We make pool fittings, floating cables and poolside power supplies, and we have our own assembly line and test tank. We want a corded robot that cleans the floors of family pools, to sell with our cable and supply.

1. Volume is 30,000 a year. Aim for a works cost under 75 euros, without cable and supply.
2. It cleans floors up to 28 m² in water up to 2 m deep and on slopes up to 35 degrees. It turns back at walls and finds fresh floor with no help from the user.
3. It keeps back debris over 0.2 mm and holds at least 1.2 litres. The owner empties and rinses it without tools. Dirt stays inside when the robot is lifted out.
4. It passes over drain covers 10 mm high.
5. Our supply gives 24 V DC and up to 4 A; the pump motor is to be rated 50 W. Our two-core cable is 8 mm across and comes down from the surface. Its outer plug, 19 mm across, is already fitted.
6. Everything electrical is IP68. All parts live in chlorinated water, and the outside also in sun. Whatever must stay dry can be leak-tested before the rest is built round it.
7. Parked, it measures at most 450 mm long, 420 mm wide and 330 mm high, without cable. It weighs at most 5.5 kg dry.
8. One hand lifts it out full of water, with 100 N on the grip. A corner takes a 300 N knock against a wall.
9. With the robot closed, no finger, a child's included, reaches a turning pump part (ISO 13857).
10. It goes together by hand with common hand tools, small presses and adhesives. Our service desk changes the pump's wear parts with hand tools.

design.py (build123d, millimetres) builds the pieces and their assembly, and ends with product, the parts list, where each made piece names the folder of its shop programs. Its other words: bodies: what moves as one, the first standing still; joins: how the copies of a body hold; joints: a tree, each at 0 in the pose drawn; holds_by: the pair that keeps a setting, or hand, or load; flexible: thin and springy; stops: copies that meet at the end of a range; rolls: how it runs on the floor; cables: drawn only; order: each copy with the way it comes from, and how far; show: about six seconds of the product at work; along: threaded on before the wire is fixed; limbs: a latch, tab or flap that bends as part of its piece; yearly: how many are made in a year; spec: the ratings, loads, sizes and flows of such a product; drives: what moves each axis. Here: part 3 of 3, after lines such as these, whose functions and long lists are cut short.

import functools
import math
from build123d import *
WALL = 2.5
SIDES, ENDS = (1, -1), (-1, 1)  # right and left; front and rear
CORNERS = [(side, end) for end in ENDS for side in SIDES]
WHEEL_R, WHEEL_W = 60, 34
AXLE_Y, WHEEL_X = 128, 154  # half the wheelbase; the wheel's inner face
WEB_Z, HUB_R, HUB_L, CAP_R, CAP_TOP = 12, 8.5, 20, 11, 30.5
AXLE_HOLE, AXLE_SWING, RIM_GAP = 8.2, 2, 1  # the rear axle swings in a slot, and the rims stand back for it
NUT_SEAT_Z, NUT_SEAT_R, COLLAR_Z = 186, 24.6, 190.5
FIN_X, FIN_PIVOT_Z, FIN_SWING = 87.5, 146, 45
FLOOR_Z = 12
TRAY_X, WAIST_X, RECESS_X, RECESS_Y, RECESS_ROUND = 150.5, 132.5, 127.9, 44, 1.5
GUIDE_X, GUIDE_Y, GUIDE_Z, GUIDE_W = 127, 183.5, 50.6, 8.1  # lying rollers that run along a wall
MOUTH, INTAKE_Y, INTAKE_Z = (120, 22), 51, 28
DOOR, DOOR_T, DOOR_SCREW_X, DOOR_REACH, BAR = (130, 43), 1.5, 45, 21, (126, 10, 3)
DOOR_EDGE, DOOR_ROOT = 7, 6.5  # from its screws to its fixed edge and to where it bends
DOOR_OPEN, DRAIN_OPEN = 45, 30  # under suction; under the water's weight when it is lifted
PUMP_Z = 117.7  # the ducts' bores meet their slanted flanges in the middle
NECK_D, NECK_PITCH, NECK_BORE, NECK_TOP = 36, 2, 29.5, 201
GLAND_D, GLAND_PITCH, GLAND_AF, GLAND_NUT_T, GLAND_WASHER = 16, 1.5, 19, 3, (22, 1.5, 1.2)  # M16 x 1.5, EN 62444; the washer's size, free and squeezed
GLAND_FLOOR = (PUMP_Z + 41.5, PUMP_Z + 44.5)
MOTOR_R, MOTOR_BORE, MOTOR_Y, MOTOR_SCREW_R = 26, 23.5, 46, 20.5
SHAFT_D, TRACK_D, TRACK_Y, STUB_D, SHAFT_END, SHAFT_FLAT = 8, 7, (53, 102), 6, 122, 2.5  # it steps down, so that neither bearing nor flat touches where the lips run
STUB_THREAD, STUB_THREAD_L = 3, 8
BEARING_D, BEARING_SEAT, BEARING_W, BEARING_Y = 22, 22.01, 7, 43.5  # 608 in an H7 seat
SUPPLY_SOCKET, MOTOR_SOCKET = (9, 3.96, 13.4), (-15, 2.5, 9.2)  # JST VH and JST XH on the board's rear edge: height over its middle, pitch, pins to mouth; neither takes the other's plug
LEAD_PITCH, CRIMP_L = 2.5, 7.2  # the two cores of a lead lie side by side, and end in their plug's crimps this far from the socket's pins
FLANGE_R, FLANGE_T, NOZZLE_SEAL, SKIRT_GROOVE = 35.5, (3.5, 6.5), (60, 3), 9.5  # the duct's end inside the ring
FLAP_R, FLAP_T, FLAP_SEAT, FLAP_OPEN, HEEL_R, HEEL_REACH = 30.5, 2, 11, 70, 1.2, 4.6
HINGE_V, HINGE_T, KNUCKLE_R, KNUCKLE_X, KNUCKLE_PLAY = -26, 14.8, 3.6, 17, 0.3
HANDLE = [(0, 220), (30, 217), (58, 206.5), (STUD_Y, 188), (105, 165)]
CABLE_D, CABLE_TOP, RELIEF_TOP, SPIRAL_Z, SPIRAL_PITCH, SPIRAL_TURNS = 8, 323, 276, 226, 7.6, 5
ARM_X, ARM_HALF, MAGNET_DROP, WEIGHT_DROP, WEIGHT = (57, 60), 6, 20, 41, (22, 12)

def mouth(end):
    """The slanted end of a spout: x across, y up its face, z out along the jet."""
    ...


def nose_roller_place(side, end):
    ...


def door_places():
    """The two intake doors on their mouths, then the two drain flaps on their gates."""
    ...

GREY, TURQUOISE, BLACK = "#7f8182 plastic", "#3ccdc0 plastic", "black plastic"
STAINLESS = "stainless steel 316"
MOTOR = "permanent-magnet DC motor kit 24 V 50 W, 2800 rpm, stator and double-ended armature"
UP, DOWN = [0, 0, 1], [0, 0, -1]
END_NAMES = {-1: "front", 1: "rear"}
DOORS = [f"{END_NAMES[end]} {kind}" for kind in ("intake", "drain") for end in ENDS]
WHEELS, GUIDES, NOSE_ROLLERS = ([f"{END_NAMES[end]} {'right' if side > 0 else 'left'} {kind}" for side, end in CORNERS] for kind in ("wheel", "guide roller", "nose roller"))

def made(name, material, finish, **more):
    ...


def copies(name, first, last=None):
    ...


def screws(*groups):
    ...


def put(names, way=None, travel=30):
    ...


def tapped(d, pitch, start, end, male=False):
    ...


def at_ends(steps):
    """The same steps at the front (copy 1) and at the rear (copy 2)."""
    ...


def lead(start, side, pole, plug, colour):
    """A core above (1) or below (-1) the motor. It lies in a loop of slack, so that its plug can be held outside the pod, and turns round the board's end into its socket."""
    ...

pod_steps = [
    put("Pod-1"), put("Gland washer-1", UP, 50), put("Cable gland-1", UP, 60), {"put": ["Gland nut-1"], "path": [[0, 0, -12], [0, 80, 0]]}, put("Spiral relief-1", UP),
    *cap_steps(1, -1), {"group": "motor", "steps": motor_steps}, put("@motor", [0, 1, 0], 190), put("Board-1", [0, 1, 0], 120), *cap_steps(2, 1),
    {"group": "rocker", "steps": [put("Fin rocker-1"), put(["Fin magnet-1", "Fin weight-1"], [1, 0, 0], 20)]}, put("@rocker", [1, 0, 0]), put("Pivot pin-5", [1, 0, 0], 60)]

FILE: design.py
# Shell, nut and handle pass over the short lead and its 19 mm plug in turn; the lead's floats are clipped on afterwards.
top_steps = [
    put("Shell-1"), {"group": "pod", "steps": pod_steps}, put("@pod", DOWN, 240), put("Cable nut-1", UP, 100), put(screws("pod"), DOWN), put("Fin keeper-1", DOWN, 90), put(screws("keeper"), DOWN),
    put("Handle-1", UP, 120), put(screws("handle"), UP, 40), put(copies("Handle stud", 1, 2), UP),
    *at_ends(lambda k, end, out: [
        put(f"Duct-{k}", out, 130), put(screws(f"duct {k}"), out, 130), put(f"Propeller-{k}", out, 100), put(f"Propeller screw-{k}", out, 80),
        {"group": f"flap {k}", "steps": [put(f"Flap-{k}"), put(f"Hinge pin-{2 * k - 1}", mouth(end).x_dir, 15), put(f"Hinge pin-{2 * k}", -mouth(end).x_dir, 15)]},
        {"group": f"nozzle {k}", "steps": [put(f"Nozzle ring-{k}"), put(f"Nozzle seal-{k}", -mouth(end).z_dir), put(f"@flap {k}", mouth(end).z_dir)]},
        put(f"@nozzle {k}", mouth(end).z_dir)]),
    put(copies("Float", 1, 2), DOWN, 80), {"group": "deck", "steps": [put("Deck-1"), put("Deck seal-1", DOWN)]}, put("@deck", DOWN, 80), put(screws("deck"), DOWN, 70),
    put("Fin-1", UP)]
gate_steps = at_ends(lambda k, end, out: [
    {"group": f"gate {k}", "steps": [put(f"Drain gate-{k}"), put(f"Drain mesh-{k}", [0, -end, 0]), put(f"Drain flap-{k}", out), put(f"Door bar-{k + 2}", out), put(screws(f"gate {k}"), out)]},
    put(f"@gate {k}", UP, 70)])
wheel_steps = [step for k, (side, end) in enumerate(CORNERS, 1) for step in (
    {"group": f"wheel {k}", "steps": [put(f"Wheel-{k}"), put(f"Wheel bush-{k}", [-side, 0, 0])]},
    *(put(name, [side, 0, 0]) for name in (f"@wheel {k}", f"Washer-{k}", f"Wheel screw-{k}", f"Hub cap-{k}")))]

product = {
    "name": "Corded water-jet pool floor cleaner",
    "yearly": 30000,
    "pieces": dict([
        made("Shell", "ASA", GREY), made("Tray", "ABS", BLACK), made("Latch", "PP", BLACK),
        made("Axle", STAINLESS, "stainless steel"), made("Wheel", "PP", BLACK), made("Wheel bush", "acetal (POM)", "white plastic"), made("Hub cap", "PP", TURQUOISE),
        made("Guide roller", "acetal (POM)", BLACK), made("Nose roller", "acetal (POM)", BLACK),
        made("Door", "rubber EPDM", "black rubber"), made("Door bar", "ABS", BLACK), made("Ballast", STAINLESS, "stainless steel"),
        made("Drain gate", "PP", "white plastic"), made("Drain flap", "rubber EPDM", "black rubber"), made("Deck", "ABS", BLACK), made("Fin keeper", "ABS", BLACK),
        made("Filter frame", "PP", "white plastic"), made("Float", "foam", "white foam"),
        made("Handle", "ASA", TURQUOISE), made("Handle stud", "TPU", BLACK), made("Spiral relief", "TPU", BLACK),
        made("Cable nut", "PP-GF30", BLACK, threads=[tapped(NECK_D, NECK_PITCH, (0, 0, NUT_SEAT_Z), (0, 0, NECK_TOP))]),
        made("Pod", "ABS", BLACK, threads=[tapped(NECK_D, NECK_PITCH, (0, 0, NECK_TOP), (0, 0, NUT_SEAT_Z), True)]),
        made("End cap", "ABS", BLACK), made("End shield", "brass CW617N", "nickel"), made("Duct", "ABS", BLACK), made("Propeller", "PP-GF30", "#e8dfb8 plastic"),
        made("Board", "FR4", "green"), made("Nozzle ring", "ASA", TURQUOISE), made("Flap", "PC", "#e2e4e4 plastic"), made("Hinge pin", "ABS", BLACK),
        made("Fin", "PC", "clear"), made("Fin rocker", "ABS", BLACK), made("Pivot pin", STAINLESS, "stainless steel"), made("Fin weight", STAINLESS, "stainless steel"),
    ]) | {
        "Motor stator": {"bought": MOTOR, "finish": "zinc steel", "material": "steel", "grams": 470,
                         "threads": [tapped(3, 0.5, (0, s * MOTOR_SCREW_R, e * BEARING_Y), (0, s * MOTOR_SCREW_R, e * (BEARING_Y - 8))) for s in SIDES for e in ENDS]},
        "Motor rotor": {"bought": MOTOR, "finish": "stainless steel", "material": STAINLESS, "grams": 450,
                        "threads": [tapped(STUB_THREAD, 0.5, (0, 0, e * SHAFT_END), (0, 0, e * (SHAFT_END - STUB_THREAD_L))) for e in ENDS]},
        "Bearing inner ring": {"bought": "BEARING 608"}, "Bearing outer ring": {"bought": "BEARING 608"},
        "Lip seal": {"bought": "DIN 3760 radial shaft seal 7x16x7, NBR, stainless spring, packed with silicone grease", "finish": "black rubber", "material": "rubber NBR", "grams": 2},
        "Pod O-ring": {"bought": "ORING 88x3", "material": "silicone"}, "Shield O-ring": {"bought": "ORING 24x2.5", "material": "silicone"},
        **{name: {"bought": f"closed-cell EPDM sponge cord ring {size}", "finish": "black rubber", "material": "foam", "grams": grams} for name, size, grams in (
            ("Nozzle seal", "60 x 3", 0.4), ("Motor pad", "28 x 3", 0.2), ("Deck seal", "263 x 4, soft", 3))},
        "Cable gland": {"bought": "cable gland M16x1.5, polyamide, IP68, for 5 to 10 mm cable, with strain relief", "finish": BLACK, "material": "PA6", "grams": 7,
                        "threads": [tapped(GLAND_D, GLAND_PITCH, (0, 0, 0), (0, 0, -8), True)]},
        "Gland nut": {"bought": "gland lock nut M16x1.5, nickel-plated brass", "finish": "nickel", "material": "brass C360", "grams": 3, "threads": [tapped(GLAND_D, GLAND_PITCH, (0, 0, 0), (0, 0, GLAND_NUT_T))]},
        "Gland washer": {"bought": "gland sealing washer M16, 22 x 16 x 1.5, EPDM", "finish": "black rubber", "material": "rubber EPDM", "grams": 0.3},
        "Wave washer": {"bought": "wave spring washer for a 608 bearing, 21.6 x 17 x 0.25, free height 1.7", "finish": "blackened steel", "material": "spring steel", "grams": 0.3, "flexible": True},
        "Bearing shim": {"bought": "DIN 988 shim ring 16 x 22 x 1", "finish": "steel", "material": "steel", "grams": 1.4},
        "Filter mesh": {"bought": "woven PP filter mesh 180 um, 200 x 218", "finish": "white fabric", "material": "PP", "grams": 4},
        "Drain mesh": {"bought": "woven PP filter mesh 180 um, 124 x 16", "finish": "white fabric", "material": "PP", "grams": 0.2},
        "Brush": {"bought": "strip brush 104 x 14, 30 tufts 1.6 across of 0.1 nylon 16 long in a PP back", "finish": BLACK, "material": "PP", "grams": 7},
        "Fin magnet": {"bought": "MAGNET 8x3"},
        "Washer": {"bought": "ISO 7093 large washer M5, A4", "finish": "stainless steel", "material": STAINLESS, "grams": 1.5},
        # Stainless; the wheel, propeller and motor screws come with a locking patch, which is not drawn
        **{name: {"bought": size, "finish": "stainless steel", "material": STAINLESS} for name, size in (
            ("Axle clip", "DIN6799 6"), ("Screw", "TAPPING 3.5x13"), ("Ballast screw", "TAPPING 3.5x19"), ("Wheel screw", "ISO7045 M5x10"), ("Propeller screw", "ISO7045 M3x8"), ("Motor screw", "ISO4762 M3x12"))},
    },
    "bodies": {
        "frame": ["Tray-1"],
        "rear axle": ["Axle-2", *(copy for name in ("Axle clip", "Washer", "Wheel screw") for copy in copies(name, 3, 4))],
        **{name: [f"Wheel-{k}", f"Wheel bush-{k}", f"Hub cap-{k}"] for k, name in enumerate(WHEELS, 1)},
        **{name: [f"Guide roller-{k}"] for k, name in enumerate(GUIDES, 1)},
        **{name: [f"Nose roller-{k}"] for k, name in enumerate(NOSE_ROLLERS, 1)},
        "pump": ["Motor rotor-1", *(copy for name in ("Bearing inner ring", "Propeller", "Propeller screw") for copy in copies(name, 1, 2))],
        **{f"{END_NAMES[end]} nozzle": [f"Nozzle ring-{k}", f"Nozzle seal-{k}", *copies("Hinge pin", 2 * k - 1, 2 * k)] for k, end in enumerate(ENDS, 1)},
        **{f"{END_NAMES[end]} flap": [f"Flap-{k}"] for k, end in enumerate(ENDS, 1)},
        "fin": ["Fin rocker-1", "Fin-1", "Fin magnet-1", "Fin weight-1"],
    },
    "joins": [
        *([f"Wheel bush-{k}", f"Wheel-{k}", "press"] for k in range(1, 5)), *([f"Hub cap-{k}", f"Wheel-{k}", "snap"] for k in range(1, 5)),
        *([f"Nozzle ring-{k}", f"Duct-{k}", "snap"] for k in (1, 2)), *([f"Latch-{k}", "Shell-1", "snap"] for k in (1, 2)), ["Filter mesh-1", "Filter frame-1", "weld"],
        *([f"Drain mesh-{k}", f"Drain gate-{k}", "weld"] for k in (1, 2)), ["Deck seal-1", "Deck-1", "glue"], *([f"Handle stud-{k}", "Handle-1", "press"] for k in (1, 2)),
        *([f"Bearing inner ring-{k}", "Motor rotor-1", "press"] for k in (1, 2)),
        *([f"Lip seal-{k}", f"End shield-{(k + 1) // 2}", "press"] for k in range(1, 5)), *([f"Hinge pin-{k}", f"Nozzle ring-{(k + 1) // 2}", "glue"] for k in range(1, 5)),
        *([f"Pivot pin-{k}", "Tray-1", "press"] for k in range(1, 5)), ["Pivot pin-5", "Pod-1", "press"],
        ["Fin-1", "Fin rocker-1", "snap"], *([name, "Fin rocker-1", "glue"] for name in ("Fin magnet-1", "Fin weight-1")),
    ],
    "joints": [
        {"name": "steer", "type": "hinge", "on": "frame", "moves": "rear axle", "at": [WALL / 2 - TRAY_X, AXLE_Y, WHEEL_R], "axis": UP, "range": [0, AXLE_SWING], "holds_by": "load"},
        *({"name": name, "type": "hinge", "on": "rear axle" if end > 0 else "frame", "moves": name, "at": [side * (WHEEL_X + HUB_L / 2), end * AXLE_Y, WHEEL_R], "axis": [1, 0, 0]}
          for name, (side, end) in zip(WHEELS, CORNERS)),
        *({"name": name, "type": "hinge", "on": "frame", "moves": name, "at": [side * GUIDE_X, end * GUIDE_Y, GUIDE_Z + GUIDE_W / 2], "axis": UP} for name, (side, end) in zip(GUIDES, CORNERS)),
        *({"name": name, "type": "hinge", "on": "frame", "moves": name, "at": list(nose_roller_place(*c).position), "axis": [1, 0, 0]} for name, c in zip(NOSE_ROLLERS, CORNERS)),
        {"name": "pump", "type": "hinge", "on": "frame", "moves": "pump", "at": [0, 0, PUMP_Z], "axis": [0, 1, 0]},
        *({"name": f"{END_NAMES[end]} nozzle", "type": "hinge", "on": "frame", "moves": f"{END_NAMES[end]} nozzle", "at": list(mouth(end).offset(FLANGE_T[1]).origin), "axis": list(mouth(end).z_dir),
           "holds_by": [f"Nozzle seal-{k}", f"Duct-{k}"]} for k, end in enumerate(ENDS, 1)),
        *({"name": f"{END_NAMES[end]} flap", "type": "hinge", "on": f"{END_NAMES[end]} nozzle", "moves": f"{END_NAMES[end]} flap", "at": list(mouth(end).from_local_coords((0, HINGE_V, HINGE_T))),
           "axis": list(mouth(end).x_dir), "range": [0, FLAP_OPEN], "holds_by": "load"} for end in ENDS),
        {"name": "fin", "type": "hinge", "on": "frame", "moves": "fin", "at": [ARM_X[1], 0, FIN_PIVOT_Z], "axis": [1, 0, 0], "range": [-FIN_SWING, FIN_SWING], "holds_by": "load"},
    ],
    "stops": [
        *({"joint": f"{END_NAMES[end]} flap", "at": at, "between": [f"Flap-{k}", f"Nozzle ring-{k}"]} for k, end in enumerate(ENDS, 1) for at in (0, FLAP_OPEN)),
        *({"joint": "fin", "at": s * FIN_SWING, "between": ["Fin rocker-1", "Shell-1"]} for s in SIDES),
    ],
    "limbs": [{"name": name, "of": copy, "box": [[-DOOR[0], DOOR_ROOT, -1], [DOOR[0], DOOR[1], DOOR_T + 1]], "range": [0, DOOR_OPEN if "intake" in name else DRAIN_OPEN],
               "at": list(Plane(place).from_local_coords((0, DOOR_ROOT, 0))), "axis": list(Plane(place).x_dir)} for name, copy, place in zip(DOORS, copies("Door", 1, 2) + copies("Drain flap", 1, 2), door_places())],
    "rolls": {"along": [0, -1, 0], "wheels": [[name, f"Wheel-{k}"] for k, name in enumerate(WHEELS, 1)]},
    "drives": [{"joint": "pump", "by": ["Motor stator-1", "Motor rotor-1"], "rated": 0.12, "peak": 0.18, "speed": 2800 * 6, "brake": False}],
    # Rails: 24 V DC, 2.1 A (2.8 A peak, fused at 3.15) from the poolside supply, whose button stops the robot, by the floating cable to J1 (JST VH, 10 A); 5 V, 15 mA from the board's regulator.
    # Pump motor: H-bridge U3 (0.2 ohm; 1.4 W hot at 2.1 A), two leads from J2 (JST XH, 3 A). Fin: linear Hall sensor U4 on the board, read by U2, which also reads the bridge's current. No brake, encoder or fan.
    # The robot's lead is 1.2 m long and plugs into the swivel of the 10 m floating cable; only its end at the robot is drawn, and the poolside supply is left out
    "cables": [
        {"d": CABLE_D, "finish": "#38aee0 plastic", "through": [["frame", [0, 0, CABLE_TOP], DOWN], ["frame", [0, 0, GLAND_FLOOR[0] - 4], DOWN]]},
        *(lead(([-t * LEAD_PITCH / 2, 0, GLAND_FLOOR[0] - 3], [0, -0.2, -1]), 1, t, SUPPLY_SOCKET, colour) for t, colour in zip(SIDES, ("blue plastic", "brown plastic"))),
        *(lead(([-t * LEAD_PITCH / 2, MOTOR_Y - 12, PUMP_Z - MOTOR_R + 0.5], [0, -0.6, -1]), -1, t, MOTOR_SOCKET, colour) for t, colour in zip(SIDES, ("black plastic", "red plastic"))),
    ],
    "order": [
        put("Tray-1"), put(copies("Door", 1, 2), UP, 60), put(copies("Door bar", 1, 2), UP, 60), put(screws("doors"), UP, 60),
        put(copies("Brush", 1, 2), DOWN), put(screws("brushes"), DOWN), *gate_steps,
        put(copies("Ballast", 1, 2), UP, 60), put(copies("Ballast screw", 1, 4), UP, 60),
        put(copies("Nose roller", 1, 4), DOWN, 40), *(put(f"Pivot pin-{k}", [side, 0, 0], 50) for k, (side, end) in enumerate(CORNERS, 1)),
        put(copies("Guide roller", 1, 4), UP), put(copies("Washer", 5, 8), UP), put(screws("guide rollers"), UP),
        put("Latch-1", [1, 0, 0]), put("Latch-2", [-1, 0, 0]), put(screws("latches"), DOWN),
        put(copies("Axle", 1, 2), [1, 0, 0], 340), put(copies("Axle clip", 1, 4), UP, 80), *wheel_steps,
        {"group": "filter", "steps": [put("Filter frame-1"), put("Filter mesh-1", DOWN)]}, put("@filter", UP, 90),
        {"group": "top", "steps": top_steps}, put("@top", UP, 100),
    ],
    "show": [
        {"move": {"pump": 720, "steer": AXLE_SWING, "rear flap": FLAP_OPEN, "front intake": DOOR_OPEN, "rear intake": DOOR_OPEN}, "seconds": 0.6},
        {"move": {"pump": 2880, "roll": 200, "fin": -FIN_SWING}, "seconds": 1.6, "steady": True},
        {"move": {"pump": 3240, "rear flap": 0, "fin": 0}, "seconds": 0.7},
        {"move": {"front nozzle": 30}, "seconds": 0.5},
        {"move": {"pump": 2520, "steer": 0, "front flap": FLAP_OPEN}, "seconds": 0.6},
        {"move": {"pump": 360, "roll": 0, "fin": FIN_SWING}, "seconds": 1.6, "steady": True},
        {"move": {"pump": 0, "front flap": 0, "fin": 0, "front nozzle": 0, "front intake": 0, "rear intake": 0}, "seconds": 0.7},
    ],
    "spec": {
        "grams": 4600,
        "volts": 24, "watts": 50, "ip": 68,
        "loads": [{"on": "Handle-1", "newtons": 100, "way": UP, "at": [0, *HANDLE[1]]}],  # lifted out full of water
        "flows": [{"of": "water", "in": [0, end * INTAKE_Y, FLOOR_Z + 3], "out": list(mouth(end).offset(FLANGE_T[1]).origin), "bore": 20,
                   "open": {f"{END_NAMES[end]} intake": DOOR_OPEN, f"{END_NAMES[end]} flap": FLAP_OPEN}} for end in ENDS],
    },
}
